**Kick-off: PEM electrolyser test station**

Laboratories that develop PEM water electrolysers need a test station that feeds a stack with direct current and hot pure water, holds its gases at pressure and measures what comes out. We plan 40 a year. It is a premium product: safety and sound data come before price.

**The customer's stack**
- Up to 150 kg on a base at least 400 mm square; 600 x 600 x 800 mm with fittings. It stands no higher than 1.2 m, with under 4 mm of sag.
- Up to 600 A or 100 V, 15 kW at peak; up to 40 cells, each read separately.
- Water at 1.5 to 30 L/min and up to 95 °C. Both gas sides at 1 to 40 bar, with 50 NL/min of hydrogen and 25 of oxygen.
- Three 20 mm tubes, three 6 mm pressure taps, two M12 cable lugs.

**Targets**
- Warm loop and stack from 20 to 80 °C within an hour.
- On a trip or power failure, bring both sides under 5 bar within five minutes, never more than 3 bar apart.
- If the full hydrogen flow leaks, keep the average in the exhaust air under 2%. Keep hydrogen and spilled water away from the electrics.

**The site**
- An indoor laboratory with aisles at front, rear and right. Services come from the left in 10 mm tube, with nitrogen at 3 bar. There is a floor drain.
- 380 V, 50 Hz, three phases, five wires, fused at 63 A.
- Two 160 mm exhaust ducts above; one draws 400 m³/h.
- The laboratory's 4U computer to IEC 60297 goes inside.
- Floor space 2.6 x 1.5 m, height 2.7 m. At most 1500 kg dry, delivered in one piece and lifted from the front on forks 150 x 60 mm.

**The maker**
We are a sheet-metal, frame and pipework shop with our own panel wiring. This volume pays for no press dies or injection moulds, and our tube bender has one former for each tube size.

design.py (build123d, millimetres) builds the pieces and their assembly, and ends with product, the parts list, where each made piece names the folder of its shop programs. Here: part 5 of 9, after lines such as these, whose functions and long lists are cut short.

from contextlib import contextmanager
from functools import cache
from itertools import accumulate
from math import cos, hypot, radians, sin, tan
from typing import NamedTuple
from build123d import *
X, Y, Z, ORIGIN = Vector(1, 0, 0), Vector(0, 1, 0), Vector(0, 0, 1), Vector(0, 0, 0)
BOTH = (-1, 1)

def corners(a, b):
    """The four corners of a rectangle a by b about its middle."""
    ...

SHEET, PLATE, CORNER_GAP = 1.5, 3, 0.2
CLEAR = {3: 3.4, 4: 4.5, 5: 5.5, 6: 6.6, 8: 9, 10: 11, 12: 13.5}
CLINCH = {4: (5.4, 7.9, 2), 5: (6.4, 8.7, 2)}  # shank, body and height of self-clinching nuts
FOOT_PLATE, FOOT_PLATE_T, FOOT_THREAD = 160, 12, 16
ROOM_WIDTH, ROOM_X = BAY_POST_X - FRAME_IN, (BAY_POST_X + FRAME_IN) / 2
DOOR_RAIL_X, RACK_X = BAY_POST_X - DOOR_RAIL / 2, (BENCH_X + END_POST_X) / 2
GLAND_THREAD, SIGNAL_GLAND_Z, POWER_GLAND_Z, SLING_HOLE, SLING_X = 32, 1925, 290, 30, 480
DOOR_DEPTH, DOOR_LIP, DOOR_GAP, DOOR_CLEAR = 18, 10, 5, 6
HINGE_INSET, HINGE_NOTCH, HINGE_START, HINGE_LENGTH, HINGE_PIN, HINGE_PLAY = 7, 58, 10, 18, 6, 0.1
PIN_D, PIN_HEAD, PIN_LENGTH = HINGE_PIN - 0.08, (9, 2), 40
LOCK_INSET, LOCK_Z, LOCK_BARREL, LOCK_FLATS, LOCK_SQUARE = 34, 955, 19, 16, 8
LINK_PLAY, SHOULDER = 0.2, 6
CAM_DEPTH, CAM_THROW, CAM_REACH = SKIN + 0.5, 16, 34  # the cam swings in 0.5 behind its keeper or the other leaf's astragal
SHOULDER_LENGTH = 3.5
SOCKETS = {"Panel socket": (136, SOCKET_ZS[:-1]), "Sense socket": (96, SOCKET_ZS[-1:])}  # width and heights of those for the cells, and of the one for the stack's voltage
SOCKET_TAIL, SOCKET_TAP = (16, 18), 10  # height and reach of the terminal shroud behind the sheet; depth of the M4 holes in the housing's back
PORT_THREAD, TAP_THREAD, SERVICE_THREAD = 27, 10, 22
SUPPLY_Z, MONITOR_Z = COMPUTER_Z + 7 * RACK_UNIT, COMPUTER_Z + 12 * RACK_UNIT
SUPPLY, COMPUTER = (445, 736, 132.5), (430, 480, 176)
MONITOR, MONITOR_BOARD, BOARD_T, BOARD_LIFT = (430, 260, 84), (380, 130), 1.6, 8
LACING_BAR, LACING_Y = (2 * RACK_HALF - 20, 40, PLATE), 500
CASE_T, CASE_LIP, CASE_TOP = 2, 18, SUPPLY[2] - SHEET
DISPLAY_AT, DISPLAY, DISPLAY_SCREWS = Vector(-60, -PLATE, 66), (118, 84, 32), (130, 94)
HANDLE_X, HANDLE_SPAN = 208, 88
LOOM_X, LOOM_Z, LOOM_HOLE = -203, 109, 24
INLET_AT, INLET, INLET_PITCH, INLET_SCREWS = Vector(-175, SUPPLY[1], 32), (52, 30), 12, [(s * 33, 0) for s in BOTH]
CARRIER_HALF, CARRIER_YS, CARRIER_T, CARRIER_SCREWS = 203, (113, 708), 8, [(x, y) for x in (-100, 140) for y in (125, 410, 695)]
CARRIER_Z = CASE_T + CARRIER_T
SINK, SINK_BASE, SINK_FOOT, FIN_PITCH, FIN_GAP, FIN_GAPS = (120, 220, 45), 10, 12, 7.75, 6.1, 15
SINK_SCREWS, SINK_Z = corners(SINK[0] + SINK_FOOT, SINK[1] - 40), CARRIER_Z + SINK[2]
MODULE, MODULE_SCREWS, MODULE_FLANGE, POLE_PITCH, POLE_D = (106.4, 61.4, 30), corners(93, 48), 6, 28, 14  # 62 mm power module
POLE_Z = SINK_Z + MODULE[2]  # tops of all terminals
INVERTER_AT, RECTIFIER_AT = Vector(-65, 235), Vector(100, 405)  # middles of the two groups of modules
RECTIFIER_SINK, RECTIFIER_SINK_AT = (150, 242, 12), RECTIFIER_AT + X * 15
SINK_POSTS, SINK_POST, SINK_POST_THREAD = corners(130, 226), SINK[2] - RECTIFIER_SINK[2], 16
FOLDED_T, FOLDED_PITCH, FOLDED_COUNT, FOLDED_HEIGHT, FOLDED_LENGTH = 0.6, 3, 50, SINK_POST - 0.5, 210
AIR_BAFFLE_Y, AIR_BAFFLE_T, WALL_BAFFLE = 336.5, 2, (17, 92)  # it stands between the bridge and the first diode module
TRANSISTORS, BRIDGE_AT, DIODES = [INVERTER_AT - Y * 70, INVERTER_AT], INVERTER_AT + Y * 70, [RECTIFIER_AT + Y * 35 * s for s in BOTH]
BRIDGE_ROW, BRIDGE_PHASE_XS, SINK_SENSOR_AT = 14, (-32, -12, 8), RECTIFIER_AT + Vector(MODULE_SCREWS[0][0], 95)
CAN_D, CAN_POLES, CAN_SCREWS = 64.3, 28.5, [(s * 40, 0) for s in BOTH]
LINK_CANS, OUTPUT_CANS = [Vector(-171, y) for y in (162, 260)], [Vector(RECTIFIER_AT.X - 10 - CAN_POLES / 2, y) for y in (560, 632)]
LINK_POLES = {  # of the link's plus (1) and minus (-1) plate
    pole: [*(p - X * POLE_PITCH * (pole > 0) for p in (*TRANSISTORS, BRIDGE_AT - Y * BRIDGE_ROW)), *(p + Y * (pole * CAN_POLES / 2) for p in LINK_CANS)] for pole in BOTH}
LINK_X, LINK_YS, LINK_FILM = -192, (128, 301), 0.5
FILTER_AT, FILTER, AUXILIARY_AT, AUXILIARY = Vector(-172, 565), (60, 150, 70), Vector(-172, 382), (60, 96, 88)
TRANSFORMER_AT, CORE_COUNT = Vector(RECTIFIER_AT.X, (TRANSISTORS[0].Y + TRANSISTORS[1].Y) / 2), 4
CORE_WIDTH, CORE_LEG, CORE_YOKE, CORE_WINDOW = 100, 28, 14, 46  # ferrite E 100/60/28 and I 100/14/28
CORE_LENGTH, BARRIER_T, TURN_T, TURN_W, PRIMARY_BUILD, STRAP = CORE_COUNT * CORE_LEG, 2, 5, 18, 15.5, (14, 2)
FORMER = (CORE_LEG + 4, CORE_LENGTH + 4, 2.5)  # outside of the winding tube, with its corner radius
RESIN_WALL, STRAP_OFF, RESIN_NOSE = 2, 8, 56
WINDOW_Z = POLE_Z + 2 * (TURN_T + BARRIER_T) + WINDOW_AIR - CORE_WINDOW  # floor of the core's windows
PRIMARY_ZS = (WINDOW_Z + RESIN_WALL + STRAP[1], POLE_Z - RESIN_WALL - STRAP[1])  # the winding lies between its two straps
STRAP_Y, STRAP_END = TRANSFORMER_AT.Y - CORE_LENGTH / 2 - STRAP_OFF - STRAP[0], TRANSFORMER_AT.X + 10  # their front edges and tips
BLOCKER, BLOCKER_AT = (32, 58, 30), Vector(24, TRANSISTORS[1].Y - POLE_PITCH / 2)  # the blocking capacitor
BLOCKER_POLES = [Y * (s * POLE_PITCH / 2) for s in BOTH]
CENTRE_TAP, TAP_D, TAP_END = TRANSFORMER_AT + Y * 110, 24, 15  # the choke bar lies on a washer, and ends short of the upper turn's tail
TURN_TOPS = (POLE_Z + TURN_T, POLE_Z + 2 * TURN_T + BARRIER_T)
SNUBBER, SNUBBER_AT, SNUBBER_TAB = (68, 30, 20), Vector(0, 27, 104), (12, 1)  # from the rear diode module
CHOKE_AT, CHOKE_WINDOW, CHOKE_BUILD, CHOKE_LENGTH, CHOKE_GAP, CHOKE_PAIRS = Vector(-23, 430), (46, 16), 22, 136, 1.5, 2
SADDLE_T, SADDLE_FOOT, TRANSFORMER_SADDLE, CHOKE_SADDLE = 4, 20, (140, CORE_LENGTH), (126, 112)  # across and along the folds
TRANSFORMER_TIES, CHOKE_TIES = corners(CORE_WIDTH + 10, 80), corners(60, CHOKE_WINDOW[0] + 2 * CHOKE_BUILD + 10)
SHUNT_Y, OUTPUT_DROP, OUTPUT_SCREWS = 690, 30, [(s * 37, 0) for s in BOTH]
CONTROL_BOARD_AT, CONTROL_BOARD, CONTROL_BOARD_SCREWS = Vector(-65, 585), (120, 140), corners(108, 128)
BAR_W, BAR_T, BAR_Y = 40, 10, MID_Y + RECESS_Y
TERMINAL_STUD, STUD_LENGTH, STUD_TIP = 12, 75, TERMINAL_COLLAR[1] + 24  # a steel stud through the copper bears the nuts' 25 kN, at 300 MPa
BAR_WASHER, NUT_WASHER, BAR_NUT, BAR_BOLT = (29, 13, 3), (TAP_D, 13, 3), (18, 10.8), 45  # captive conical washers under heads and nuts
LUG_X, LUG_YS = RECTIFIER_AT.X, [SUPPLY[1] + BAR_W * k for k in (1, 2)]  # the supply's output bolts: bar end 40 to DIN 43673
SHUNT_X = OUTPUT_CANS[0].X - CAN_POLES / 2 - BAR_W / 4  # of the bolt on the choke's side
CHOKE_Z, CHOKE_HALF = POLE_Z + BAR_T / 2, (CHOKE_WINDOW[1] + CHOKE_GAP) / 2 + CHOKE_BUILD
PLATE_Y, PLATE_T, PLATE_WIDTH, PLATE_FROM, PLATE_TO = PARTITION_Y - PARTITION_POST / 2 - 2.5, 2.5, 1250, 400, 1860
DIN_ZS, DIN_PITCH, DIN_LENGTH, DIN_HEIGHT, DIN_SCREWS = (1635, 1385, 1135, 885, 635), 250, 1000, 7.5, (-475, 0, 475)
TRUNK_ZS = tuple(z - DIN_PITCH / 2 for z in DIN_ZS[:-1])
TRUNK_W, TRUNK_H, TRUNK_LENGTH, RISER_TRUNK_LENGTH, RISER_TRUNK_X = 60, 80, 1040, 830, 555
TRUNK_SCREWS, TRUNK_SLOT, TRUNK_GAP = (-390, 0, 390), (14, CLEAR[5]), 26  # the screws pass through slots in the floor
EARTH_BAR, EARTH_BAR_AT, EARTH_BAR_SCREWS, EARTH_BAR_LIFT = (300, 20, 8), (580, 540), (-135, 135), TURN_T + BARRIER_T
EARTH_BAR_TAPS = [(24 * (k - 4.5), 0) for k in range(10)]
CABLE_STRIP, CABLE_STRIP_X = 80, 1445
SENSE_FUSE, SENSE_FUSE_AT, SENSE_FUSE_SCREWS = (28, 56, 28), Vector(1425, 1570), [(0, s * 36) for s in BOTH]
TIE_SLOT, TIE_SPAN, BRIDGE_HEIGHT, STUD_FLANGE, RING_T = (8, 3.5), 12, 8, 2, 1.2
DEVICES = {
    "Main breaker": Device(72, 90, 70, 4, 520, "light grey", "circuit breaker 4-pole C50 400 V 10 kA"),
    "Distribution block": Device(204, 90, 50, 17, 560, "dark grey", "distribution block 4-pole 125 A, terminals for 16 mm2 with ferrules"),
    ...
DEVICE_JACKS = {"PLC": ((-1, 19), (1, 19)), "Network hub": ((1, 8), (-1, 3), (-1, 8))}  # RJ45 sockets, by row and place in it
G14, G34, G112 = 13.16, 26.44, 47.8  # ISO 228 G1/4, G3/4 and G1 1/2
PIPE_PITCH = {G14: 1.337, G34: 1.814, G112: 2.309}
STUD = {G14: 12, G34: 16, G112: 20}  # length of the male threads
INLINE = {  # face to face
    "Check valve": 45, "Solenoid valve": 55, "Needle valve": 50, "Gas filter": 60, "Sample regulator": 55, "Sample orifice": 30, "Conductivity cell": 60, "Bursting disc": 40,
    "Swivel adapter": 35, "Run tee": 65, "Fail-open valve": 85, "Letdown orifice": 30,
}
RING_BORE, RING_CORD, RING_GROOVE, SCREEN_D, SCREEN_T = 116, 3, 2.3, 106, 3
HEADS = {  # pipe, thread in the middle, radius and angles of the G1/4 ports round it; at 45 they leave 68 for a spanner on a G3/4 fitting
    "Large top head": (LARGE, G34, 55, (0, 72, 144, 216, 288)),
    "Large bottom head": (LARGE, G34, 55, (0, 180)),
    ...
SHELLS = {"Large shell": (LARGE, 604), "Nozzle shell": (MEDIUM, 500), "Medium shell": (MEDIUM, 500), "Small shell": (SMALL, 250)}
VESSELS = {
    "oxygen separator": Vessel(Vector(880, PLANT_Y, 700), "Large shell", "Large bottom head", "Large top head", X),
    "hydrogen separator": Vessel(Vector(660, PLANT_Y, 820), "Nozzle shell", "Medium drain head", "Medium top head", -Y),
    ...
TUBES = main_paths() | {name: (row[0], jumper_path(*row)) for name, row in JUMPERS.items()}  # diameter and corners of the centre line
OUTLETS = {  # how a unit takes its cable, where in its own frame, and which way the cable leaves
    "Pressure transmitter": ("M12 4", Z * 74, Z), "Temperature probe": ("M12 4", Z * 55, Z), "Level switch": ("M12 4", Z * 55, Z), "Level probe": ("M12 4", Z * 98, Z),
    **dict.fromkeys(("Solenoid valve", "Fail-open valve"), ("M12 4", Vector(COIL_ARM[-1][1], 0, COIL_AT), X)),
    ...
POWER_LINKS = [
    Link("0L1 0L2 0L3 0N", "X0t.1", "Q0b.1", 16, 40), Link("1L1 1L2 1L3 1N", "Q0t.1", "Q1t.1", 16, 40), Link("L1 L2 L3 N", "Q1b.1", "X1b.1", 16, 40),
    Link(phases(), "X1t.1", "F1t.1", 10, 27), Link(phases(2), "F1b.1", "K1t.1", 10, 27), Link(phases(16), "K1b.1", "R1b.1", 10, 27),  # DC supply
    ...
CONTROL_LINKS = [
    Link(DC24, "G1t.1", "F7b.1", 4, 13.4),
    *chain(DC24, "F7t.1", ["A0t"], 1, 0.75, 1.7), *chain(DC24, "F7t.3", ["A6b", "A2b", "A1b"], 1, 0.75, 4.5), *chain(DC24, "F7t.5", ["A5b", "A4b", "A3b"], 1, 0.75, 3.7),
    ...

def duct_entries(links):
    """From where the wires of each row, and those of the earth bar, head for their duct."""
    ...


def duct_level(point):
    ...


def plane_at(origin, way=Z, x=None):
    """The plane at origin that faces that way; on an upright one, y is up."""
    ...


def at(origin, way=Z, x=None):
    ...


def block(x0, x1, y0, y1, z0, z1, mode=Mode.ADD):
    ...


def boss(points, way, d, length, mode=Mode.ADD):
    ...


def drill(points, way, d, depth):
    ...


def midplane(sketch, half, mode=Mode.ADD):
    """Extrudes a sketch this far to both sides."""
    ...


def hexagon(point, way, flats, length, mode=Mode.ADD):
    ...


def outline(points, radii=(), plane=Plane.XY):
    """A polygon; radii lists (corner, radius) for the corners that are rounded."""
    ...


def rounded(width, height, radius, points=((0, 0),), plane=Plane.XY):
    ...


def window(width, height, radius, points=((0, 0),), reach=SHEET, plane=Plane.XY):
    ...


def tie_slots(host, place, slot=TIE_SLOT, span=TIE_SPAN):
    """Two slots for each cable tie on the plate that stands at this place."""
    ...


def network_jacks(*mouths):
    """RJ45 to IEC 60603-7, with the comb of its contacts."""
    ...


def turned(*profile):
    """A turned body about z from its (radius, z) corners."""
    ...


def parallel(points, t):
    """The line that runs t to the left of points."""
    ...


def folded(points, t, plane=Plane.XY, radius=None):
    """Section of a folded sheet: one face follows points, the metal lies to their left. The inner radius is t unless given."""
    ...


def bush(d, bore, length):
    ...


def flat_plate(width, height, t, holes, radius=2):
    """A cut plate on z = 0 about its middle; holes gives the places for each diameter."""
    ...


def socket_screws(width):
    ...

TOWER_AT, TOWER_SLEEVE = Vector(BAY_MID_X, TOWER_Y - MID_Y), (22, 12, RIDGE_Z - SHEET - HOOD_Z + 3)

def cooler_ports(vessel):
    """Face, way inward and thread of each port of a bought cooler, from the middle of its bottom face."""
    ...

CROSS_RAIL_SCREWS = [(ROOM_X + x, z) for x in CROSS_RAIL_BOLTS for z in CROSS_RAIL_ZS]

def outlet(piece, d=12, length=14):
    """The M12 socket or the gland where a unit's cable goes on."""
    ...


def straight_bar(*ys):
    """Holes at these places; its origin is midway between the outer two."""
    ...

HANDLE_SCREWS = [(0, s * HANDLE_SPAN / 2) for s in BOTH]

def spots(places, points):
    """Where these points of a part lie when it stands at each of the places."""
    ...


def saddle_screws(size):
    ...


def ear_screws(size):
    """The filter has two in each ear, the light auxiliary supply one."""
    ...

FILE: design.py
def make_rectifier_sink():
    """The base plate, tapped M6 at 93 x 48 for 62 mm modules; its fins are bonded on below with heat-conducting epoxy."""
    taps = [p - RECTIFIER_SINK_AT for p in (*spots(DIODES, MODULE_SCREWS), SINK_SENSOR_AT)]
    return flat_plate(*RECTIFIER_SINK, {6: taps, CLEAR[5]: SINK_POSTS}, 5)


def make_rectifier_fins():
    """One strip folded to and fro; its origin is under the first wall."""
    with BuildPart() as fins:
        with BuildSketch(Plane.XZ) as section:
            with Locations((-FOLDED_T / 2, 0)):
                Rectangle((FOLDED_COUNT - 1) * FOLDED_PITCH + FOLDED_T, FOLDED_HEIGHT, align=Align.MIN)
            with Locations(*((k * FOLDED_PITCH + FOLDED_T / 2, FOLDED_T * (k % 2)) for k in range(FOLDED_COUNT - 1))):
                Rectangle(FOLDED_PITCH - FOLDED_T, FOLDED_HEIGHT - FOLDED_T, align=Align.MIN, mode=Mode.SUBTRACT)
        extrude(section.sketch, FOLDED_LENGTH, dir=Y)
    return fins.part


def make_sink_post():
    with BuildPart() as post:
        hexagon(ORIGIN, Z, 8, SINK_POST)
        boss([ORIGIN], -Z, 5, 7)
        drill([Z * SINK_POST], -Z, 5, SINK_POST_THREAD)
    return post.part


def make_board_spacer():
    with BuildPart() as post:
        hexagon(ORIGIN, Z, 5, BOARD_LIFT)
        boss([ORIGIN], -Z, 3, 6)
        drill([Z * BOARD_LIFT], -Z, 3, 5.5)
    return post.part


def make_air_baffle():
    """A comb that drops over sinks, bars and wires; its y is the supply's z."""
    over_bars, middle, half = POLE_Z + BAR_T + 2.5, RECTIFIER_SINK_AT.X, RECTIFIER_SINK[0] / 2 + 1
    gaps = [  # from and to in x, and the height
        (-CARRIER_HALF, LOOM_X + 15, CASE_TOP), (-CARRIER_HALF, INVERTER_AT.X - SINK[0] / 2 - SINK_FOOT - 1, CARRIER_Z + AUXILIARY[2] + 1),
        (-CARRIER_HALF, INVERTER_AT.X + SINK[0] / 2 + SINK_FOOT + 1, CARRIER_Z + PLATE + 1), (INVERTER_AT.X - SINK[0] / 2 - 1, INVERTER_AT.X, SINK_Z),
        (BRIDGE_AT.X + BRIDGE_PHASE_XS[0] - 9, CHOKE_AT.X + BAR_W / 2 + 2, over_bars), (middle - half, middle + half, SINK_Z),
        *((RECTIFIER_AT.X + s * POLE_PITCH - 13, RECTIFIER_AT.X + s * POLE_PITCH + 13, POLE_Z + (TURN_T + BARRIER_T) * (1 + (s > 0))) for s in BOTH)]
    with BuildPart() as baffle:
        block(-CARRIER_HALF, CARRIER_HALF, CARRIER_Z, CASE_TOP - 0.5, 0, AIR_BAFFLE_T)
        for left, right, height in gaps:
            block(left, right, 0, height, 0, AIR_BAFFLE_T, Mode.SUBTRACT)
    return baffle.part


def make_wall_baffle():
    return flat_plate(*WALL_BAFFLE, CASE_T, {})


def link_sheet(pole, t, margin, holes):
    """A layer of the laminated DC link; it reaches just past the modules' terminals of this pole."""
    right = LINK_POLES[pole][0].X + 10
    with BuildPart() as sheet:
        extrude(rounded(right - LINK_X + 2 * margin, LINK_YS[1] - LINK_YS[0] + 2 * margin, 6, [((LINK_X + right) / 2, sum(LINK_YS) / 2)]), t)
        for d, points in holes.items():
            drill([p for p in points if p.X < right], Z, d, t)
    return sheet.part


def make_link_plus_plate():
    return link_sheet(1, SHEET, 0, {CLEAR[6]: LINK_POLES[1], POLE_D + 14: LINK_POLES[-1]})


def make_link_minus_plate():
    return link_sheet(-1, SHEET, 0, {CLEAR[6]: LINK_POLES[-1], POLE_D + 14: LINK_POLES[1]})


def make_link_film():
    return link_sheet(1, LINK_FILM, 7, {POLE_D + 0.4: LINK_POLES[1] + LINK_POLES[-1]})


def make_link_washer():
    return bush(POLE_D, CLEAR[6], SHEET + LINK_FILM)


def make_ferrite_e():
    inner = CORE_WIDTH / 2 - CORE_YOKE
    with BuildPart() as core:
        block(-CORE_WIDTH / 2, CORE_WIDTH / 2, -CORE_LEG / 2, CORE_LEG / 2, 0, CORE_YOKE + CORE_WINDOW)
        window(inner - CORE_LEG / 2, 2 * CORE_WINDOW, 0.5, [(s * (inner + CORE_LEG / 2) / 2, CORE_YOKE + CORE_WINDOW) for s in BOTH], CORE_LEG, Plane.XZ)
    return core.part


def make_ferrite_i():
    with BuildPart() as yoke:
        block(-CORE_WIDTH / 2, CORE_WIDTH / 2, -CORE_LEG / 2, CORE_LEG / 2, 0, CORE_YOKE)
    return yoke.part


def round_former(inner, outer, height):
    """A ring round the core's middle leg, between two distances from the winding tube's outside."""
    with BuildPart() as ring:
        with BuildSketch():
            for offset, mode in ((outer, Mode.ADD), (inner, Mode.SUBTRACT)):
                RectangleRounded(FORMER[0] + 2 * offset, FORMER[1] + 2 * offset, FORMER[2] + offset, mode=mode)
        extrude(amount=height)
    return ring.part


def make_winding_tube():
    return round_former(-1.5, 0, CORE_WINDOW - 1.5)


def make_winding_barrier():
    return round_former(0.2, TURN_W + 1.5, BARRIER_T)


def make_primary_winding():
    """Four turns of litz, 1400 strands of 0.15, in two discs that cross over inside; start and finish lie outside, at the front end."""
    return round_former(RESIN_WALL, RESIN_WALL + PRIMARY_BUILD, PRIMARY_ZS[1] - PRIMARY_ZS[0])


def make_secondary_turn():
    """From the centre tap round the leg, and on as the bar over one row of anodes; the second turn is this one turned over."""
    x0, y0, tap, anodes = FORMER[0] / 2 + 1, FORMER[1] / 2 + 1, CENTRE_TAP - TRANSFORMER_AT, [p - TRANSFORMER_AT - X * POLE_PITCH for p in DIODES]
    x1, y1, tongue, tail, end = x0 + TURN_W, y0 + TURN_W, x0 - TURN_T, 2 * POLE_PITCH - x0, anodes[-1].Y + 12
    eye, rim = [(x0, y0), (x0, -y0), (-x0, -y0)], [(-x1, -y1), (x1, -y1), (x1, y1)]
    line = [*eye, (-x0, end), (-tail, end), (-tail, tap.Y), (-x1, y1), *rim, (tongue, y1), (tongue, tap.Y + TAP_END), (-tongue, tap.Y + TAP_END), (-tongue, y0)]
    with BuildPart() as turn:
        extrude(outline(line, [*((p, 3) for p in (*eye, (tongue, y1))), *((p, TURN_W) for p in rim)]), TURN_T, dir=Z)
        drill([tap], Z, CLEAR[12], TURN_T)
        drill(anodes, Z, CLEAR[6], TURN_T)
    return turn.part


def make_tap_washer():
    return bush(TAP_D, CLEAR[12], BARRIER_T)


def make_copper_spacer():
    return bush(POLE_D, CLEAR[6], TURN_T + BARRIER_T)


def make_front_strap():
    """From the front half bridge's output at the origin to the start of the primary."""
    (width, t), pole = STRAP, TRANSISTORS[0] + X * POLE_PITCH
    y, low, end, knee = STRAP_Y - pole.Y, PRIMARY_ZS[0] - t - POLE_Z, STRAP_END - pole.X, 44
    edge = [(-8, -width / 2), (22, -width / 2), (22, y), (end, y)]
    with BuildPart() as strap:
        midplane(folded([(-8, 0), (knee, 0), (knee, low), (end, low)], t, Plane.XZ), CORE_LENGTH)
        midplane(outline(edge + parallel(edge, width)[::-1]), CORE_WINDOW, Mode.INTERSECT)
        drill([ORIGIN], Z, CLEAR[6], t)
    return strap.part


def make_rear_strap():
    """From the rear half bridge's output at the origin to the blocking capacitor."""
    (width, t), reach, low = STRAP, BLOCKER_AT.X - TRANSISTORS[1].X - POLE_PITCH, PRIMARY_ZS[1] - POLE_Z
    with BuildPart() as strap:
        midplane(folded([(-8, 0), (20, 0), (reach - 20, low), (reach + 8, low)], t, Plane.XZ), width / 2)
        drill([ORIGIN, (reach, 0, low)], Z, CLEAR[6], t)
    return strap.part


def make_return_strap():
    """From the blocking capacitor's other pole at the origin to the finish of the primary, over its start."""
    (width, t), pole = STRAP, BLOCKER_AT + BLOCKER_POLES[0]
    edge = [(-width / 2, 8), (-width / 2, STRAP_Y - pole.Y), (STRAP_END - pole.X, STRAP_Y - pole.Y)]
    inner = parallel(edge, width)
    with BuildPart() as strap:
        extrude(outline(edge + inner[::-1], [(edge[1], 6), (inner[1], 2)]), t, dir=Z)
        drill([ORIGIN], Z, CLEAR[6], t)
    return strap.part


def make_primary_casting():
    width, length = FORMER[0] + 2 * (PRIMARY_BUILD + 2 * RESIN_WALL), CORE_LENGTH + 2 * (STRAP_OFF + STRAP[0] + RESIN_WALL)
    with BuildPart() as resin:
        with BuildSketch():
            RectangleRounded(width, length, RESIN_WALL)
            with Locations((-RESIN_NOSE / 2, STRAP_Y + STRAP[0] / 2 - TRANSFORMER_AT.Y)):
                RectangleRounded(RESIN_NOSE, STRAP[0] + 2 * RESIN_WALL, RESIN_WALL)
            RectangleRounded(FORMER[0] + 0.2, FORMER[1] + 0.2, FORMER[2] + 0.1, mode=Mode.SUBTRACT)
        extrude(amount=POLE_Z - WINDOW_Z)
        for insert in primary_inserts():
            add(insert, mode=Mode.SUBTRACT)
    return resin.part


PRIMARY_PLACES = {
    "Primary winding": TRANSFORMER_AT + Z * PRIMARY_ZS[0], "Front strap": TRANSISTORS[0] + Vector(POLE_PITCH, 0, POLE_Z), "Return strap": BLOCKER_AT + BLOCKER_POLES[0] + Z * PRIMARY_ZS[1]}


def primary_inserts():
    """The winding and its two straps, where they lie in the casting."""
    shapes = make_primary_winding(), make_front_strap(), make_return_strap()
    return [Pos(point - TRANSFORMER_AT - Z * WINDOW_Z) * shape for point, shape in zip(PRIMARY_PLACES.values(), shapes)]


def saddle(size, top_z, ties):
    """A hat that carries a core above the carrier, with tapped holes for its tie screws."""
    half, under = size[0] / 2 - SADDLE_T, top_z - CARRIER_Z - SADDLE_T
    toe = size[0] / 2 + SADDLE_FOOT
    with BuildPart() as hat:
        midplane(folded([(-toe, 0), (-half, 0), (-half, under), (half, under), (half, 0), (toe, 0)], SADDLE_T, Plane.XZ), size[1] / 2)
        drill(saddle_screws(size), Z, CLEAR[5], SADDLE_T)
        drill(spots([Z * under], ties), Z, 5, SADDLE_T)
    return hat.part


def make_transformer_saddle():
    return saddle(TRANSFORMER_SADDLE, WINDOW_Z - CORE_YOKE, TRANSFORMER_TIES)


def make_choke_saddle():
    return saddle(CHOKE_SADDLE, CHOKE_Z - CHOKE_HALF, CHOKE_TIES)


def make_transformer_clamp():
    return flat_plate(CORE_WIDTH + 26, CORE_LENGTH, SADDLE_T, {CLEAR[5]: TRANSFORMER_TIES}, 5)


def make_choke_clamp():
    return flat_plate(CHOKE_LENGTH, CHOKE_SADDLE[1] + 4, SADDLE_T, {CLEAR[5]: CHOKE_TIES}, 5)


def make_choke_core():
    """A ferrite U; z = 0 is its ground face."""
    (width, height), length = CHOKE_WINDOW, CHOKE_LENGTH / CHOKE_PAIRS
    with BuildPart() as core:
        midplane(rounded(width + 2 * CHOKE_BUILD, height + 2 * CHOKE_BUILD, 8, plane=Plane.XZ), length / 2)
        window(width, height, 3, reach=length, plane=Plane.XZ)
        split(bisect_by=Plane.XY)
    return core.part


def make_gap_shim():
    return flat_plate(CHOKE_BUILD, CHOKE_LENGTH, CHOKE_GAP, {}, 1)


def make_choke_bar():
    """Minus: from the centre tap through the choke and over the capacitors to the shunt."""
    half, start = BAR_W / 2, TURN_TOPS[1] + BARRIER_T
    left, front, bend = CHOKE_AT.X - half, CENTRE_TAP.Y - half, CHOKE_AT.Y + CHOKE_LENGTH / 2 + 8
    inner = [(15, front + BAR_W), (left + BAR_W, front + BAR_W), (left + BAR_W, bend), (SHUNT_X + half, bend + 55), (SHUNT_X + half, SHUNT_Y + half)]
    outer = parallel(inner, BAR_W)
    with BuildPart() as bar:
        extrude(outline(inner + outer[::-1], [(inner[1], 5), (outer[1], BAR_W)], Plane.XY.offset(POLE_Z)), BAR_T, dir=Z)
        midplane(folded([(15, POLE_Z), (20, POLE_Z), (60, start), (CENTRE_TAP.X + TAP_END, start)], BAR_T, Plane.XZ.offset(-CENTRE_TAP.Y), 12), half)
        drill([CENTRE_TAP, (SHUNT_X, SHUNT_Y)], Z, CLEAR[12], SUPPLY[2])
        drill(spots(OUTPUT_CANS, [(-CAN_POLES / 2, 0)]), Z, CLEAR[6], SUPPLY[2])
    return bar.part


def make_cathode_bar():
    """Plus: between the anodes, over the capacitors and down to the output."""
    start, end, neck, low = DIODES[0].Y - 15, LUG_YS[-1] + BAR_W / 2, DIODES[1].Y + 25, POLE_Z - OUTPUT_DROP
    side = [(12, start), (12, neck), (BAR_W / 2, neck + 20), (BAR_W / 2, end)]
    with BuildPart() as bar:
        midplane(folded([(start, POLE_Z), (SHUNT_Y - 28, POLE_Z), (SHUNT_Y + 16, low), (end, low)], BAR_T, Plane.YZ.offset(LUG_X), 12), BAR_W)
        midplane(outline([(LUG_X + s * x, y) for s in BOTH for x, y in side[::s]]), SUPPLY[2], Mode.INTERSECT)
        drill([*DIODES, *spots(OUTPUT_CANS, [(CAN_POLES / 2, 0)])], Z, CLEAR[6], SUPPLY[2])
        drill([(LUG_X, y) for y in LUG_YS], Z, CLEAR[12], SUPPLY[2])
    return bar.part


def make_shunt_bar():
    return straight_bar(SHUNT_Y, *LUG_YS)


def make_control_board():
    return flat_plate(*CONTROL_BOARD, BOARD_T, {3.2: CONTROL_BOARD_SCREWS})


MODULE_POLES = [(k * POLE_PITCH, 0, MODULE[2]) for k in (-1, 0, 1)]
BRIDGE_PHASES = [(x, BRIDGE_ROW, MODULE[2]) for x in BRIDGE_PHASE_XS]
BRIDGE_POLES = [*BRIDGE_PHASES, *((x, -BRIDGE_ROW, z) for x, _, z in MODULE_POLES[:2])]
CAN_TOPS = [(s * CAN_POLES / 2, 0, POLE_Z - CARRIER_Z) for s in BOTH]


def screw_poles(points):
    boss(points, -Z, POLE_D, 7)
    drill(points, -Z, 6, 12)


def power_module(poles):
    with BuildPart() as module:
        extrude(rounded(*MODULE[:2], 3), MODULE[2] - 7)
        with Locations(*((x, y, MODULE_FLANGE + MODULE[2] / 2) for x, y in MODULE_SCREWS)):
            Box(14, 14, MODULE[2], mode=Mode.SUBTRACT)
        drill(MODULE_SCREWS, Z, 6.4, MODULE_FLANGE)
        screw_poles(poles)
    return module.part


def make_diode_module():
    return power_module(MODULE_POLES)


def make_bridge_module():
    return power_module(BRIDGE_POLES)


def make_transistor_module():
    socket = OUTLETS["Transistor module"][1]
    with BuildPart() as module:
        add(power_module(MODULE_POLES))
        block(socket.X - 11, socket.X + 11, socket.Y - 7, socket.Y + 9, MODULE_FLANGE, socket.Z)  # gate driver
    return module.part


def make_film_capacitor():
    with BuildPart() as can:
        boss([ORIGIN], Z, CAN_D, CAN_TOPS[0][2] - 7)
        fillet(can.edges().sort_by(Axis.Z)[-1], 2)
        add(flat_plate(92, 16, PLATE, {CLEAR[5]: CAN_SCREWS}, 5))
        screw_poles(CAN_TOPS)
    return can.part


def make_blocking_capacitor():
    """It hangs under its two straps; z = 0 is the top of its poles."""
    with BuildPart() as box:
        extrude(rounded(*BLOCKER[:2], 3, plane=Plane.XY.offset(-7)), -BLOCKER[2])
        screw_poles(BLOCKER_POLES)
    return box.part


def make_diode_snubber():
    """It bridges the cathode bar in the air stream, with a tab on each row of anodes."""
    (width, t), (length, depth, height) = SNUBBER_TAB, SNUBBER
    with BuildPart() as snubber:
        extrude(rounded(length, depth, 2, plane=plane_at(SNUBBER_AT)), height)
        with Locations(SNUBBER_AT + Z * height), GridLocations(7, 0, 9, 1):
            Box(4, depth, 12, mode=Mode.SUBTRACT)
        for s, z in zip(BOTH, TURN_TOPS):
            x0, x1, leg = s * POLE_PITCH - width / 2, s * POLE_PITCH + width / 2, SNUBBER_AT.Y - depth / 3
            block(x0, x1, -width / 2, leg, z, z + t)
            block(x0, x1, leg - t, leg, z, SNUBBER_AT.Z)
            drill([(s * POLE_PITCH, 0, z)], Z, CLEAR[6], t)
    return snubber.part


def terminal_mouths(name, poles):
    _, point, way = OUTLETS[name]
    drill(spots([at(point, way)], [((k - (poles - 1) / 2) * INLET_PITCH, 0) for k in range(poles)]), -way, 7, 8)


def eared_case(size, terminals):
    """A cased unit with an ear at each end, and so many poles at each of its terminals."""
    with BuildPart() as case:
        extrude(rounded(*size[:2], 2), size[2])
        add(flat_plate(size[0], size[1] + 24, PLATE, {CLEAR[5]: ear_screws(size)}))
        for name, poles in terminals.items():
            terminal_mouths(name, poles)
    return case.part


def make_mains_filter():
    return eared_case(FILTER, {"filter line": 3, "filter load": 3, "filter tap": 2})


def make_auxiliary_supply():
    return eared_case(AUXILIARY, {"auxiliary in": 2, "auxiliary out": 2})


def make_mains_inlet():
    with BuildPart() as inlet:
        block(-INLET[0] / 2, INLET[0] / 2, -INLET[1] / 2, INLET[1] / 2, -20, 10)
        add(flat_plate(INLET[0] + 26, 14, PLATE, {CLEAR[4]: INLET_SCREWS}))
        for name in ("Mains inlet", "supply mains"):
            terminal_mouths(name, 4)
    return inlet.part


def make_interlock_socket():
    with BuildPart() as socket:
        boss([ORIGIN], -Z, SERVICE_THREAD, 14)
        hexagon(ORIGIN, Z, 27, 3)
        outlet("supply interlock", length=12)
    return socket.part


def make_shunt():
    """From its bolt on the output's side at the origin along x; z = 0 is its contact face."""
    span = SHUNT_X + LUG_X
    with BuildPart() as shunt:
        block(-BAR_W / 2, span + BAR_W / 2, -BAR_W / 2, BAR_W / 2, -BAR_T, 0)
        for z in (0, 2 - BAR_T):
            block(38, span - 38, -BAR_W, BAR_W, z - 2, z, Mode.SUBTRACT)
        block(38, span - 38, -BAR_W, BAR_W, -6, -4, Mode.SUBTRACT)  # between the two manganin leaves
        drill([ORIGIN, X * span], -Z, CLEAR[12], BAR_T)
    return shunt.part


def make_sink_sensor():
    with BuildPart() as sensor:
        boss([ORIGIN], -Z, 6, 9)
        hexagon(ORIGIN, Z, 10, 9)
        outlet("Sink sensor", 5, 6)
    return sensor.part


def make_touch_display():
    width, height, depth = DISPLAY
    with BuildPart() as display:
        add(flat_plate(DISPLAY_SCREWS[0] + 10, DISPLAY_SCREWS[1] + 10, PLATE, {CLEAR[4]: corners(*DISPLAY_SCREWS)}, 4))
        extrude(rounded(width, height, 2), depth, dir=-Z)
        window(96, 56, 1, reach=0.5, plane=Plane.XY.offset(PLATE))
        network_jacks(at(*OUTLETS["display network"][1:]))
    return display.part


def make_rack_handle():
    with BuildPart() as handle:
        midplane(folded([(-HANDLE_SPAN / 2 + 5, 0), (-HANDLE_SPAN / 2 + 5, 28), (HANDLE_SPAN / 2 - 5, 28), (HANDLE_SPAN / 2 - 5, 0)], 10, Plane.YZ, 5), 5)
        drill(HANDLE_SCREWS, Z, 5, 12)
    return handle.part


# Mounting plate: its parts have z = 0 on the plate's face and y up

PLATE_FACE = at(Y * PLATE_Y, -Y)
DIN_PLACES = [Pos(ROOM_X, z) for z in DIN_ZS]
TRUNK_PLACES = [Pos(ROOM_X, z) for z in TRUNK_ZS]
RISER_TRUNK_PLACES = [Pos(ROOM_X + s * RISER_TRUNK_X, DIN_ZS[2]) * Rot(0, 0, s * 90) for s in BOTH]


def rail_screws(rails, xs=DIN_SCREWS):
    return [(place * Pos(x, 0)).position for place in rails for x in xs]


def make_mounting_plate():
    with BuildPart() as plate:
        block(ROOM_X - PLATE_WIDTH / 2, ROOM_X + PLATE_WIDTH / 2, PLATE_FROM, PLATE_TO, -PLATE_T, 0)
        drill(CROSS_RAIL_SCREWS, -Z, CLEAR[8], PLATE_T)
        drill([(ROOM_X + s * SLING_X, PLATE_TO - SLING_HOLE) for s in BOTH], -Z, SLING_HOLE, PLATE_T)
        drill(rail_screws(DIN_PLACES) + rail_screws(TRUNK_PLACES + RISER_TRUNK_PLACES, TRUNK_SCREWS), -Z, 5, PLATE_T)
        drill([Vector(EARTH_BAR_AT) + X * x for x in EARTH_BAR_SCREWS], -Z, CLEAR[6], PLATE_T)
        tie_slots("Mounting plate", PLATE_FACE)
    return plate.part


def make_cable_strip():
    with BuildPart() as strip:
        block(CABLE_STRIP_X - CABLE_STRIP / 2, CABLE_STRIP_X + CABLE_STRIP / 2, PLATE_FROM, PLATE_TO, -PLATE_T, 0)
        drill(spots([SENSE_FUSE_AT], SENSE_FUSE_SCREWS), -Z, 4, PLATE_T)
        tie_slots("Cable strip", PLATE_FACE)
    return strip.part


def make_sense_fuse():
    width, length, height = SENSE_FUSE
    with BuildPart() as holder:
        extrude(rounded(width, length, 2), height)
        add(flat_plate(12, length + 28, PLATE, {CLEAR[4]: SENSE_FUSE_SCREWS}))
        window(8, 30, 1, [(s * INLET_PITCH / 2, 0) for s in BOTH], 1, Plane.XY.offset(height))  # fuse drawers
        for name in ("fuse in", "Sense fuse"):
            terminal_mouths(name, 2)
    return holder.part


def make_lacing_bar():
    with BuildPart() as bar:
        add(flat_plate(*LACING_BAR, {}))
        tie_slots("Lacing bar", Pos(RACK_X, LACING_Y, MONITOR_Z))
    return bar.part


def make_tie_bridge():
    """A welded hat; the cables cross it along x."""
    rise = BRIDGE_HEIGHT - 1
    with BuildPart() as bridge:
        midplane(folded([(-17, 0), (-7, 0), (-7, rise), (7, rise), (7, 0), (17, 0)], 1, Plane.XZ), 5)
    return bridge.part


def make_earth_stud():
    with BuildPart() as stud:
        boss([ORIGIN], Z, 16, STUD_FLANGE)
        boss([ORIGIN], Z, 6, 14)
    return stud.part


def make_din_rail():
    with BuildPart() as rail:
        # IEC 60715 hat rail 35 x 7.5
        half = [(13.5, 0), (13.5, DIN_HEIGHT - 1), (17.5, DIN_HEIGHT - 1), (17.5, DIN_HEIGHT), (12.5, DIN_HEIGHT), (12.5, 1)]
        midplane(outline(half + [(-y, z) for y, z in reversed(half)], plane=Plane.YZ), DIN_LENGTH / 2)
        with BuildSketch():
            with GridLocations(25, 1, 39, 1):
                SlotOverall(15, 5.3)
        extrude(amount=1, mode=Mode.SUBTRACT)
    return rail.part


def make_din_device(name):
    kind = DEVICES[name]
    width, height, depth, terminals = kind[:4]
    mouth = min(8, 0.6 * width / terminals)
    with BuildPart() as device:
        block(-width / 2, width / 2, -height / 2, height / 2, DIN_HEIGHT - 3, kind.shoulder)
        block(-width / 2, width / 2, 22 - height / 2, height / 2 - 22, kind.shoulder, DIN_HEIGHT + depth)
        # DIN foot: the hooks reach 1.5 behind the rail's lips
        block(-width, width, -17.65, 17.65, DIN_HEIGHT - 1.1, DIN_HEIGHT, Mode.SUBTRACT)
        block(-width, width, -16, 16, 0, DIN_HEIGHT, Mode.SUBTRACT)
        for up in BOTH:
            jacks = [n for row, n in DEVICE_JACKS.get(name, ()) if row == up]
            mouths = [kind.mouth(up, n) for n in range(1, terminals + 1) if all(abs(n - jack) > 1 for jack in jacks)]
            with Locations(*(at(p, Y * up) for p in mouths), *(Pos(p.X, up * (height / 2 - 10), kind.shoulder + 4) for p in mouths)):
                Box(mouth, mouth, 16, mode=Mode.SUBTRACT)  # each cage clamp has a mouth for the wire and one for the driver
            if jacks:
                network_jacks(*(at(kind.mouth(up, n), Y * up) for n in jacks))
    return device.part


def trunking(length, gaps, gap):
    """gaps: x and side of the places where fingers are broken out, this wide."""
    with BuildPart() as duct:
        block(-length / 2, length / 2, -TRUNK_W / 2, TRUNK_W / 2, 0, TRUNK_H)
        block(-length, length, 2 - TRUNK_W / 2, TRUNK_W / 2 - 2, 2, TRUNK_H, Mode.SUBTRACT)
        window(*TRUNK_SLOT, 2.5, [(x, 0) for x in TRUNK_SCREWS], 2)
        with Locations(*((x, side * TRUNK_W / 2, TRUNK_H) for x, side in gaps)):
            Box(gap, TRUNK_W / 2, 2 * (TRUNK_H - 10), mode=Mode.SUBTRACT)
        with Locations(Z * TRUNK_H), GridLocations(25, 1, int(length / 25) - 1, 1):
            Box(8, 2 * TRUNK_W, 2 * (TRUNK_H - 10), mode=Mode.SUBTRACT)
    return duct.part


def make_wiring_duct():
    entries = [point for links in (POWER_LINKS, CONTROL_LINKS) for point in duct_entries(links).values()]
    return trunking(TRUNK_LENGTH, sorted({(round(p.X) - ROOM_X, 1 if p.Y > duct_level(p) else -1) for p in entries}), TRUNK_GAP)


def make_riser_duct():
    return trunking(RISER_TRUNK_LENGTH, [(z - DIN_ZS[2], 1) for z in TRUNK_ZS], TRUNK_W)


def trunking_cover(length):
    with BuildPart() as cover:
        block(-length / 2, length / 2, -TRUNK_W / 2 - 1.5, TRUNK_W / 2 + 1.5, TRUNK_H - 7, TRUNK_H + 1.5)
        block(-length, length, -TRUNK_W / 2, TRUNK_W / 2, 0, TRUNK_H, Mode.SUBTRACT)
    return cover.part


def make_earth_bar():
    return flat_plate(*EARTH_BAR, {CLEAR[6]: [(x, 0) for x in EARTH_BAR_SCREWS], 6: EARTH_BAR_TAPS})


# Standard parts

SCREW_HEADS = {  # across and high
    "ISO7380": {3: (5.7, 1.65), 4: (7.6, 2.2), 5: (9.5, 2.75), 6: (10.5, 3.3)},
    "ISO4762": {4: (7, 4), 5: (8.5, 5), 6: (10, 6), 8: (13, 8), 10: (16, 10)},
    "ISO4017": {12: (18, 7.5)},
    "ISO10642": {3: (6.72, 1.86)},
}
WAVE_WASHER = (12, 6.4, 0.5)  # DIN 137: outside, bore, thickness
FLANGE_BOLT = 20  # DIN 6921 M8
TOOTHED_WASHER = (11, 0.7, 12)  # outside, thickness, teeth
EARTHING_SCREW = (4, 8, 9.4)  # thread, length and flange
SCREW_KEYS = {"ISO7380": {3: 2, 4: 2.5, 5: 3, 6: 4}, "ISO4762": {4: 3, 5: 4, 6: 5, 8: 6, 10: 8}}
SCREW_NAMES = {"ISO7380": "Button screw", "ISO4762": "Cap screw", "ISO10642": "Countersunk screw"}
LOCKNUTS = {  # thread, pitch, across flats, height, grams
    "Lock nut": (LOCK_BARREL, 1, 24, 4, 7), "Port locknut": (PORT_THREAD, 1.5, 36, 9, 39),
    "Tap locknut": (TAP_THREAD, 1, 14, 5, 3.6), "Service locknut": (SERVICE_THREAD, 1.5, 27, 6, 12), "Gland nut": (40, 1.5, 46, 6, 27),
    "Partition nut": (GLAND_THREAD, 1.5, 36, 5, 14),
}


def make_screw(standard, d, length):
    across, high = SCREW_HEADS[standard][d]
    with BuildPart() as screw:
        if standard == "ISO4017":
            hexagon(ORIGIN, Z, across, high)
        elif standard == "ISO4762":
            boss([ORIGIN], Z, across, high)
        else:
            turned((0, 0), (across / 2, 0), (across / 2, 0.2 * high), (0.4 * across, 0.65 * high), (0.25 * across, high), (0, high))
        if standard in SCREW_KEYS:
            hexagon(Z * high, -Z, SCREW_KEYS[standard][d], 0.55 * high, Mode.SUBTRACT)
        boss([ORIGIN], -Z, d, length)
    return screw.part


def make_countersunk_screw(d, length):
    across, high = SCREW_HEADS["ISO10642"][d]
    with BuildPart() as screw:
        turned((0, -length), (d / 2, -length), (d / 2, -high), (across / 2, 0), (0, 0))
        hexagon(ORIGIN, -Z, SCREW_KEYS["ISO7380"][d], 0.6 * high, Mode.SUBTRACT)
    return screw.part


def make_earthing_screw():
    d, length, flange = EARTHING_SCREW
    with BuildPart() as screw:
        add(make_screw("ISO7380", d, length))
        boss([ORIGIN], Z, flange, 0.2 * d)
    return screw.part


def make_bar_bolt():
    """z = 0 is the face of its captive washer."""
    with BuildPart() as bolt:
        add(bush(*BAR_WASHER))
        with Locations(Z * BAR_WASHER[2]):
            add(make_screw("ISO4017", 12, BAR_BOLT))
    return bolt.part


def make_bar_nut():
    with BuildPart() as nut:
        add(bush(*NUT_WASHER))
        with Locations(Z * NUT_WASHER[2]):
            add(make_nut(12, *BAR_NUT))
    return nut.part


def make_nut(d, flats, height):
    with BuildPart() as nut:
        hexagon(ORIGIN, Z, flats, height)
        Hole(d / 2)
    return nut.part


def make_fan_nut():
    with BuildPart() as nut:
        add(make_nut(5, 8, 4.7))
        add(bush(7.5, 5, 6.2))
    return nut.part


def make_flange_bolt():
    with BuildPart() as bolt:
        turned((0, -FLANGE_BOLT), (4, -FLANGE_BOLT), (4, 0), (8.95, 0), (8.95, 1.2), (6.5, 2.4), (0, 2.4))
        hexagon(ORIGIN, Z, 13, 8.1)
    return bolt.part


def make_earth_nut():
    d, t, teeth = TOOTHED_WASHER
    with BuildPart() as nut:
        add(bush(d, 6.4, t))
        with PolarLocations(d / 2, teeth):
            Box(2.4, 1.2, 2 * t, mode=Mode.SUBTRACT)
        with Locations(Z * t):
            add(make_nut(6, 10, 5.2))
    return nut.part

def make_locknut(name):
    d, _, flats, height, _ = LOCKNUTS[name]
    return make_nut(d, flats, height)


def make_clinch_nut(d):
    shank, body, high = CLINCH[d]
    with BuildPart() as nut:
        turned((d / 2, -0.9), (shank / 2, -0.9), (shank / 2, 0), (body / 2, 0), (body / 2, high), (d / 2, high))
    return nut.part


def make_shoulder_screw():
    high = SHOULDER_LENGTH
    with BuildPart() as screw:
        turned((0, -PLATE), (2.5, -PLATE), (2.5, 0), (SHOULDER / 2, 0), (SHOULDER / 2, high), (5.5, high), (5.5, high + 2.7), (0, high + 2.7))
        hexagon(Z * (high + 2.7), -Z, 3, 2.5, Mode.SUBTRACT)
    return screw.part


# Materials and finishes

WHITE, DARK, BLACK, GREEN, GREY = "#ededeb paint", "#454545 paint", "#2a2a2a paint", "#4cd31e paint", "#8c8c8c paint"
RIVETED, BEAMS = ("Panel spacer",), ("Base rail", "Cross rail", "Floor beam", "Hood arm")
MADE = {
    ("mild steel S235", DARK): ("Long skirt", "End skirt", "Base rail", "Base cross tube", "Centre channel", "Fork guide", "Foot plate", "Base deck"),
    ("mild steel S235", WHITE): (
        "Corner post", "Front bay post", "Rear bay post", "Jamb", "End jamb", "Side post", "Partition post", "Bench post", "Door rail", "Bench rail", "Side rail",
        "Bay rail", "Cross rail", "Floor beam", "Service strip", "Rack angle", "Rack shelf angle", "Bench boss", "Deck bar", "Hood arm",
        "Roof pad", "Fan flange", "Fan collar", "Hood collar", "Pivot boss", "Keeper", "Cam keeper", "Sensor bracket", "Cable strip", "Lacing bar",
        "Lower rail post", "Upper rail post", "Dryer post", "Wall rib", "Arm cap", "Tower sleeve",
        "Wall boss", "Grip floor", "Left stay bracket", "Right stay bracket", *(f"{beam} strip" for beam in BEAMS)),
    ("steel DC01", WHITE): (
        "Partition", "Divider", "Power panel", "Service panel", "Rack cover", "Bay wall", "Drip shield", "Bench top", "Roof skin", "Front fascia", "Rear fascia", "Soffit",
        "Front left door", "Front right door", "Rear left door", "Rear right door", "End left door", "End right door", "Perforated door", "Grip wall",
        "Door stiffener", "Tall astragal", "End astragal", "Bar cover", "Bar cover cap", "Hood bulkhead", "Link cover", "Link cover floor", "Link cover top"),
    ("steel DC01", GREEN): ("Corner strip",),
    ("steel DC01", BLACK): ("Hood liner", "Hood cheek"),
    ("steel DC01", GREY): ("Socket recess", "Terminal recess", "Monitor front", "Monitor chassis", "Monitor lid", "Supply chassis", "Supply front", "Fan wall", "Supply back", "Supply lid",
                           "Wall baffle"),
    ("mild steel S235", "zinc steel"): ("Rod cam", "Door stay", "Panel spacer"),
    ("structural steel S355", "zinc steel"): ("Upper lock rod", "Lower lock rod", "Short lock rod"),
    ("galvanised steel DX51D", "zinc steel"): ("Mounting plate",),
    ("stainless steel 304", "stainless steel"): (
        "Floor tray", "Cable hook", "Process panel", "Pump plate", "Resin stand", "Stand foot", "Large lug", "Medium lug", "Small lug",
        "Floor tray end", "Tray spout", "Clamp post", "Clamp stay", "Transformer saddle", "Transformer clamp", "Choke saddle", "Choke clamp", "Dryer bracket"),
    ("stainless steel 316L", "stainless steel"): (
        *SHELLS, *HEADS, *TUBES, "Nozzle", "Cartridge flange", "Cartridge lid", "Tank wall", "Tank outlet wall", "Tank floor", "Tank lid", "Tank boss",
        "Inlet baffle"),
    ("copper ETP", "copper"): (
        "DC terminal", "Link bar", "Earth bar", "Link plus plate", "Link minus plate", "Link washer", "Front strap", "Rear strap", "Secondary turn",
        "Return strap", "Tap washer", "Copper spacer", "Choke bar", "Cathode bar", "Shunt bar"),
    ("copper ETP", BLACK): ("Plus bar", "Minus bar"),  # 0.3 of epoxy from the terminal to the divider; the contact faces are masked
    ("copper winding", "copper"): ("Primary winding",),
    ("insulation winding", "#c9a45c plastic"): ("Winding tube",),
    ("aramid paper", "#e8dfc0 plastic"): ("Winding barrier", "Gap shim", "Air baffle"),
    ("cast epoxy", "#7a3b22 plastic"): ("Primary casting",),
    ("polyester film", "white plastic"): ("Link film",),
    ("aluminium 6063-T6", "aluminium"): ("Inverter sink",),
    ("aluminium 1050-H14", "aluminium"): ("Rectifier fins",),
    ("aluminium 6061-T6", "aluminium"): ("Power carrier", "Rectifier sink"),
    ("G10 laminate", "#3c3c3c plastic"): ("Terminal plate", "Bar bushing", "Output bushing"),
    ("FR4", "green plastic"): ("Monitor board", "Control board"),
}


def thread(male, d, pitch, start, end):
    return {"male": male, "d": d, "pitch": pitch, "from": Vector(start), "to": Vector(end)}


def male_port(d=G14):
    return thread(True, d, PIPE_PITCH[d], ORIGIN, -Z * STUD[d])


def female_port(face, inward, d=G14):
    return thread(False, d, PIPE_PITCH[d], face, Vector(face) + inward * (STUD[d] + 2))


def pole_threads(points):
    return [thread(False, 6, 1, p, Vector(p) - Z * 12) for p in points]


def bought(name, grams, *threads, finish="stainless steel", **more):
    material = {"material": "stainless steel 316"} if finish == "stainless steel" else {}
    return {"bought": name, "grams": grams, "finish": finish, **material, **({"threads": threads} if threads else {}), **more}


def bought_inline(piece, name, grams):
    return {piece: bought(name, grams, male_port(), female_port(Z * INLINE[piece], -Z))}


def bought_socket(piece, name, housing_grams, insert_grams):
    taps = [thread(False, 4, 0.7, p, p + Z * SOCKET_TAP) for p in socket_screws(SOCKETS[piece][0])]
    return {piece: bought(name, housing_grams, *taps, finish="#3a3a3a plastic"), f"{piece} insert": bought(name, insert_grams, finish="#c8c8c4 plastic")}


TOWER = "LED signal tower 24 V 4 W, 46 mm, three colours, on a pole foot"
FAN = "axial fan 180 x 60 with brushless motor 24 V 30 W, two finger guards and a pressure tap in its inlet ring, non-sparking"
SUPPLY_FAN = "axial fan 120 x 38 with brushless motor 24 V 18 W and finger guard, 4000 rpm"
LOCK = "quarter-turn key lock M19, square 8, with 90 degree stops and O-ring"
HINGE = "concealed weld-on cabinet hinge, 120 degrees, for pin 6"
FERRITE = {"finish": "#303030 plastic", "material": "ceramic ferrite MnZn"}
STOP = "emergency stop button 22 mm, latching, twist to release, with guard"
ISOLATOR = "rotary operator 22 mm for a load-break switch, with detents, padlockable"
CONTROL_VALVE = "control valve G1/4 PN63 with electric spindle actuator 24 V 10 W, 800 N, spring to open"
REGULATOR = "back-pressure regulator 316L G1/4 PN63, 1 to 42 bar, seat 1.6, Kv 0.0001 to 0.07, set by a self-locking spindle actuator 24 V 10 W, 800 N"
POSITIONABLE = "on a positionable stud ISO 1179-3"
PUMP = "magnetic-drive pump 316L PN63, 30 L/min at 2.5 bar, with motor 400 V 550 W 2800 rpm"
DOSER = "plunger metering pump 316L, 0.5 L/min at 50 bar, with worm gear motor 400 V 180 W"
BOUGHT = {
    "Levelling foot": bought("levelling foot M16 x 100 with lock nut, pad 80, 15 kN", 540, thread(True, FOOT_THREAD, 2, Z * 32, Z * 120), finish="zinc steel"),
    "Clinch nut M4": {"bought": "CLINCH M4"},
    "Clinch nut M5": {"bought": "CLINCH M5"},
    "Standoff": {"bought": "STANDOFF M3x8"},
    "Nut M5": {"bought": "ISO7040 M5"},
    # Its teeth lock it, and bite through the paint to earth base, roof and bench
    "Flange bolt": bought("serrated flange bolt DIN 6921 M8 x 20", 15, thread(True, 8, 1.25, ORIGIN, -Z * FLANGE_BOLT)),
    "Wave washer": {"bought": "DIN137 M6"},
    "Nut M6": bought("nut M6 with captive toothed lock washer", 3, thread(False, 6, 1, Z * TOOTHED_WASHER[1], Z * (TOOTHED_WASHER[1] + 5.2)), finish="zinc steel"),
    "Earth stud": bought("earthing weld stud M6 x 12 with flange 16", 5, thread(True, 6, 1, Z * STUD_FLANGE, Z * 14), finish="copper", material="mild steel S235"),
    "Tube clamp": bought("half of a tube clamp DIN 3015, light series, for tube 10", 5, finish="green plastic", material="PP"),
    "Bar bolt": bought(f"hexagon bolt M12 x {BAR_BOLT}, 8.8, with captive conical washer DIN 6908", 66, thread(True, 12, 1.75, ORIGIN, Z * (BAR_WASHER[2] - BAR_BOLT)), finish="zinc steel"),
    "Bar nut": bought(f"nut M12 with captive conical washer {NUT_WASHER[0]}", 23, thread(False, 12, 1.75, Z * NUT_WASHER[2], Z * (NUT_WASHER[2] + BAR_NUT[1])), finish="zinc steel"),
    "Earthing screw": bought("earthing screw M4 x 8, button head with a serrated flange that cuts through paint", 1.5, thread(True, 4, 0.7, ORIGIN, -Z * EARTHING_SCREW[1]), finish="zinc steel"),
    "Terminal stud": {"bought": f"ROD M{TERMINAL_STUD}x{STUD_LENGTH}"},  # class 8.8
    "Terminal boot": bought("insulating boot 1000 V for a stud terminal 40, with a sleeve for cable to 240 mm2", 20, finish="#8c8c8c plastic", material="silicone"),
    "Nut cap": bought("insulating cap 1000 V for a nut M12 with washer 24", 5, finish="#8c8c8c plastic", material="silicone"),
    "Hinge lug": bought(f"frame part of a {HINGE}", 14, finish=WHITE, material="mild steel S235"),
    "Hinge knuckle": bought(f"door part of a {HINGE}", 21, finish=WHITE, material="mild steel S235"),
    "Hinge pin": bought(f"hinge pin {HINGE_PIN} x {PIN_LENGTH} with head and knurled neck", 10),
    "Tie bridge": bought("weld-on steel mount for cable ties to 8 wide", 3.5, finish=WHITE, material="steel DC01"),
    "Lid ring": {"bought": f"ORING {RING_BORE}x{RING_CORD}", "material": "rubber EPDM"},
    "Shoulder screw": bought("low-head shoulder screw M5 x 3 with locking patch, shoulder 6 x 3.5", 3, thread(True, 5, 0.8, ORIGIN, -Z * PLATE)),
    **{name: bought(f"locknut M{d} x {pitch}", grams, thread(False, d, pitch, ORIGIN, Z * height)) for name, (d, pitch, _, height, grams) in LOCKNUTS.items()},
    "Tall door seal": bought("self-adhesive EPDM foam strip 8 x 3, 6.3 m", 25, finish="black rubber", material="foam"),
    "End door seal": bought("self-adhesive EPDM foam strip 8 x 3, 3.9 m", 15, finish="black rubber", material="foam"),
    "Partition seal": bought("self-adhesive EPDM foam strip 8 x 3, 1.43 m", 6, finish="black rubber", material="foam"),
    "Wall seal": bought("self-adhesive EPDM foam strip 8 x 3, 0.93 m", 4, finish="black rubber", material="foam"),
    "Lock housing": bought(LOCK, 35, thread(True, LOCK_BARREL, 1, ORIGIN, -Z * DOOR_DEPTH), finish="#6e6e6e paint"),
    "Lock insert": bought(LOCK, 20, thread(False, 6, 1, Z * (LINK_PLAY - CAM_DEPTH - PLATE), Z * (12 - CAM_DEPTH - PLATE)), finish="chrome"),
    "Door sensor": bought("inductive safety sensor M18, 24 V, range 8", 60, thread(True, 18, 1, ORIGIN, -Z * 13), finish="yellow plastic"),
    "Stop collar": bought(STOP, 35, thread(True, 22, 1, ORIGIN, -Z * 20), finish="#d6cc14 plastic"),
    "Stop button": bought(STOP, 15, finish="#e01820 plastic"),
    "Stop contact block": bought("contact block, 2 NC, 24 V 3 A, with ring nut M22", 40, thread(False, 22, 1, ORIGIN, -Z * 20), finish="black plastic"),
    "Isolator plate": bought(ISOLATOR, 40, thread(True, 22, 1, ORIGIN, -Z * 20), finish="yellow plastic"),
    "Isolator handle": bought(ISOLATOR, 35, finish="red plastic"),
    "Isolator body": bought("load-break switch 4-pole 400 V 63 A, central fixing", 380, thread(False, 22, 1, ORIGIN, -Z * 20), finish="dark grey plastic"),
    "Mains gland": bought("cable gland M40 x 1.5, for 19 to 28", 70, thread(True, 40, 1.5, ORIGIN, -Z * 12), finish="black plastic"),
    "Cable gland": bought("cable gland M32 x 1.5, gas-tight, with a seal of two to eight holes", 36, thread(True, GLAND_THREAD, 1.5, ORIGIN, -Z * 12), finish="black plastic"),
    "Reducing gland": bought("cable gland M32 x 1.5, gas-tight, with a reducing seal", 38, thread(True, GLAND_THREAD, 1.5, ORIGIN, -Z * 12), finish="black plastic"),
    "Network socket": bought("RJ45 panel coupler 22 mm, Cat6", 25, thread(True, SERVICE_THREAD, 1.5, ORIGIN, -Z * 32), finish="black plastic"),
    "Six-hole gland": bought("cable gland M32 x 1.5, gas-tight, with a seal of six holes for 3.5 to 5 and plugs for the spare ones", 37, thread(True, GLAND_THREAD, 1.5, ORIGIN, -Z * 12), finish="black plastic"),
    "Tower gland": bought("cable gland M12 x 1.5, gas-tight, for 3 to 6", 4, thread(True, TOWER_SLEEVE[1], 1.5, ORIGIN, -Z * 8), finish="black plastic"),
    "Tower foot": bought(TOWER, 140, finish="aluminium"),
    "Tower cone": bought(TOWER, 40, finish="#555555 plastic"),
    "Tower lens": bought(TOWER, 130, finish="#45f51c plastic"),
    "Tower cap": bought(TOWER, 20, finish="aluminium"),
    "Hood lamp": bought("sealed LED bar lamp 600, 24 V 10 W, for zone 2, M8 plug", 420, finish="#9a9a9a plastic"),
    "Hydrogen detector": bought("hydrogen detector 0 to 100% LEL, 24 V 1 W, M8 plug", 160, finish="black plastic"),
    "Flame detector": bought("UV flame detector 24 V 1 W, M8 plug", 90, finish="black plastic"),
    "Airflow switch": bought("differential pressure switch 20 to 200 Pa, M8 plug", 120, finish="grey plastic"),
    "Fan housing": bought(FAN, 700, finish="black plastic"),
    "Fan impeller": bought(FAN, 250, finish="black plastic"),
    "Loop cooler": bought("coil-in-shell heat exchanger 316L PN63, 0.15 m2, shell 114 with ports G3/4, on saddles", 9900, *(female_port(*port) for port in cooler_ports(VESSELS["cooler"]))),
    "Sample cooler": bought("coil-in-shell sample cooler 316L PN63, 0.05 m2, shell 89 with ports G1/4, on saddles", 4800, *(female_port(*port) for port in cooler_ports(VESSELS["resin cooler"]))),
    "Bed screen": bought("sintered mesh disc 316L, 106 x 3, 100 micron", 120),
    "Gas connector": bought("ferrule connector 316L, tube 10 to G1/4", 50, male_port()),
    "Water connector": bought("ferrule connector 316L, tube 20 to G3/4", 190, male_port(G34)),
    "Gas elbow": bought("positionable ferrule elbow 316L, tube 10 to G1/4", 85, male_port()),
    "Drain valve": bought(f"needle drain valve 316L G1/4 PN100 with a long neck and a cap, {POSITIONABLE}", 260, male_port()),
    "Pressure gauge": bought(f"safety pressure gauge 63, 0 to 60 bar, 316L G1/4, {POSITIONABLE}", 210, male_port()),
    "Leak probe": bought("capacitive water leak probe G1/4, 85 long, 24 V, M12 plug", 90, male_port()),
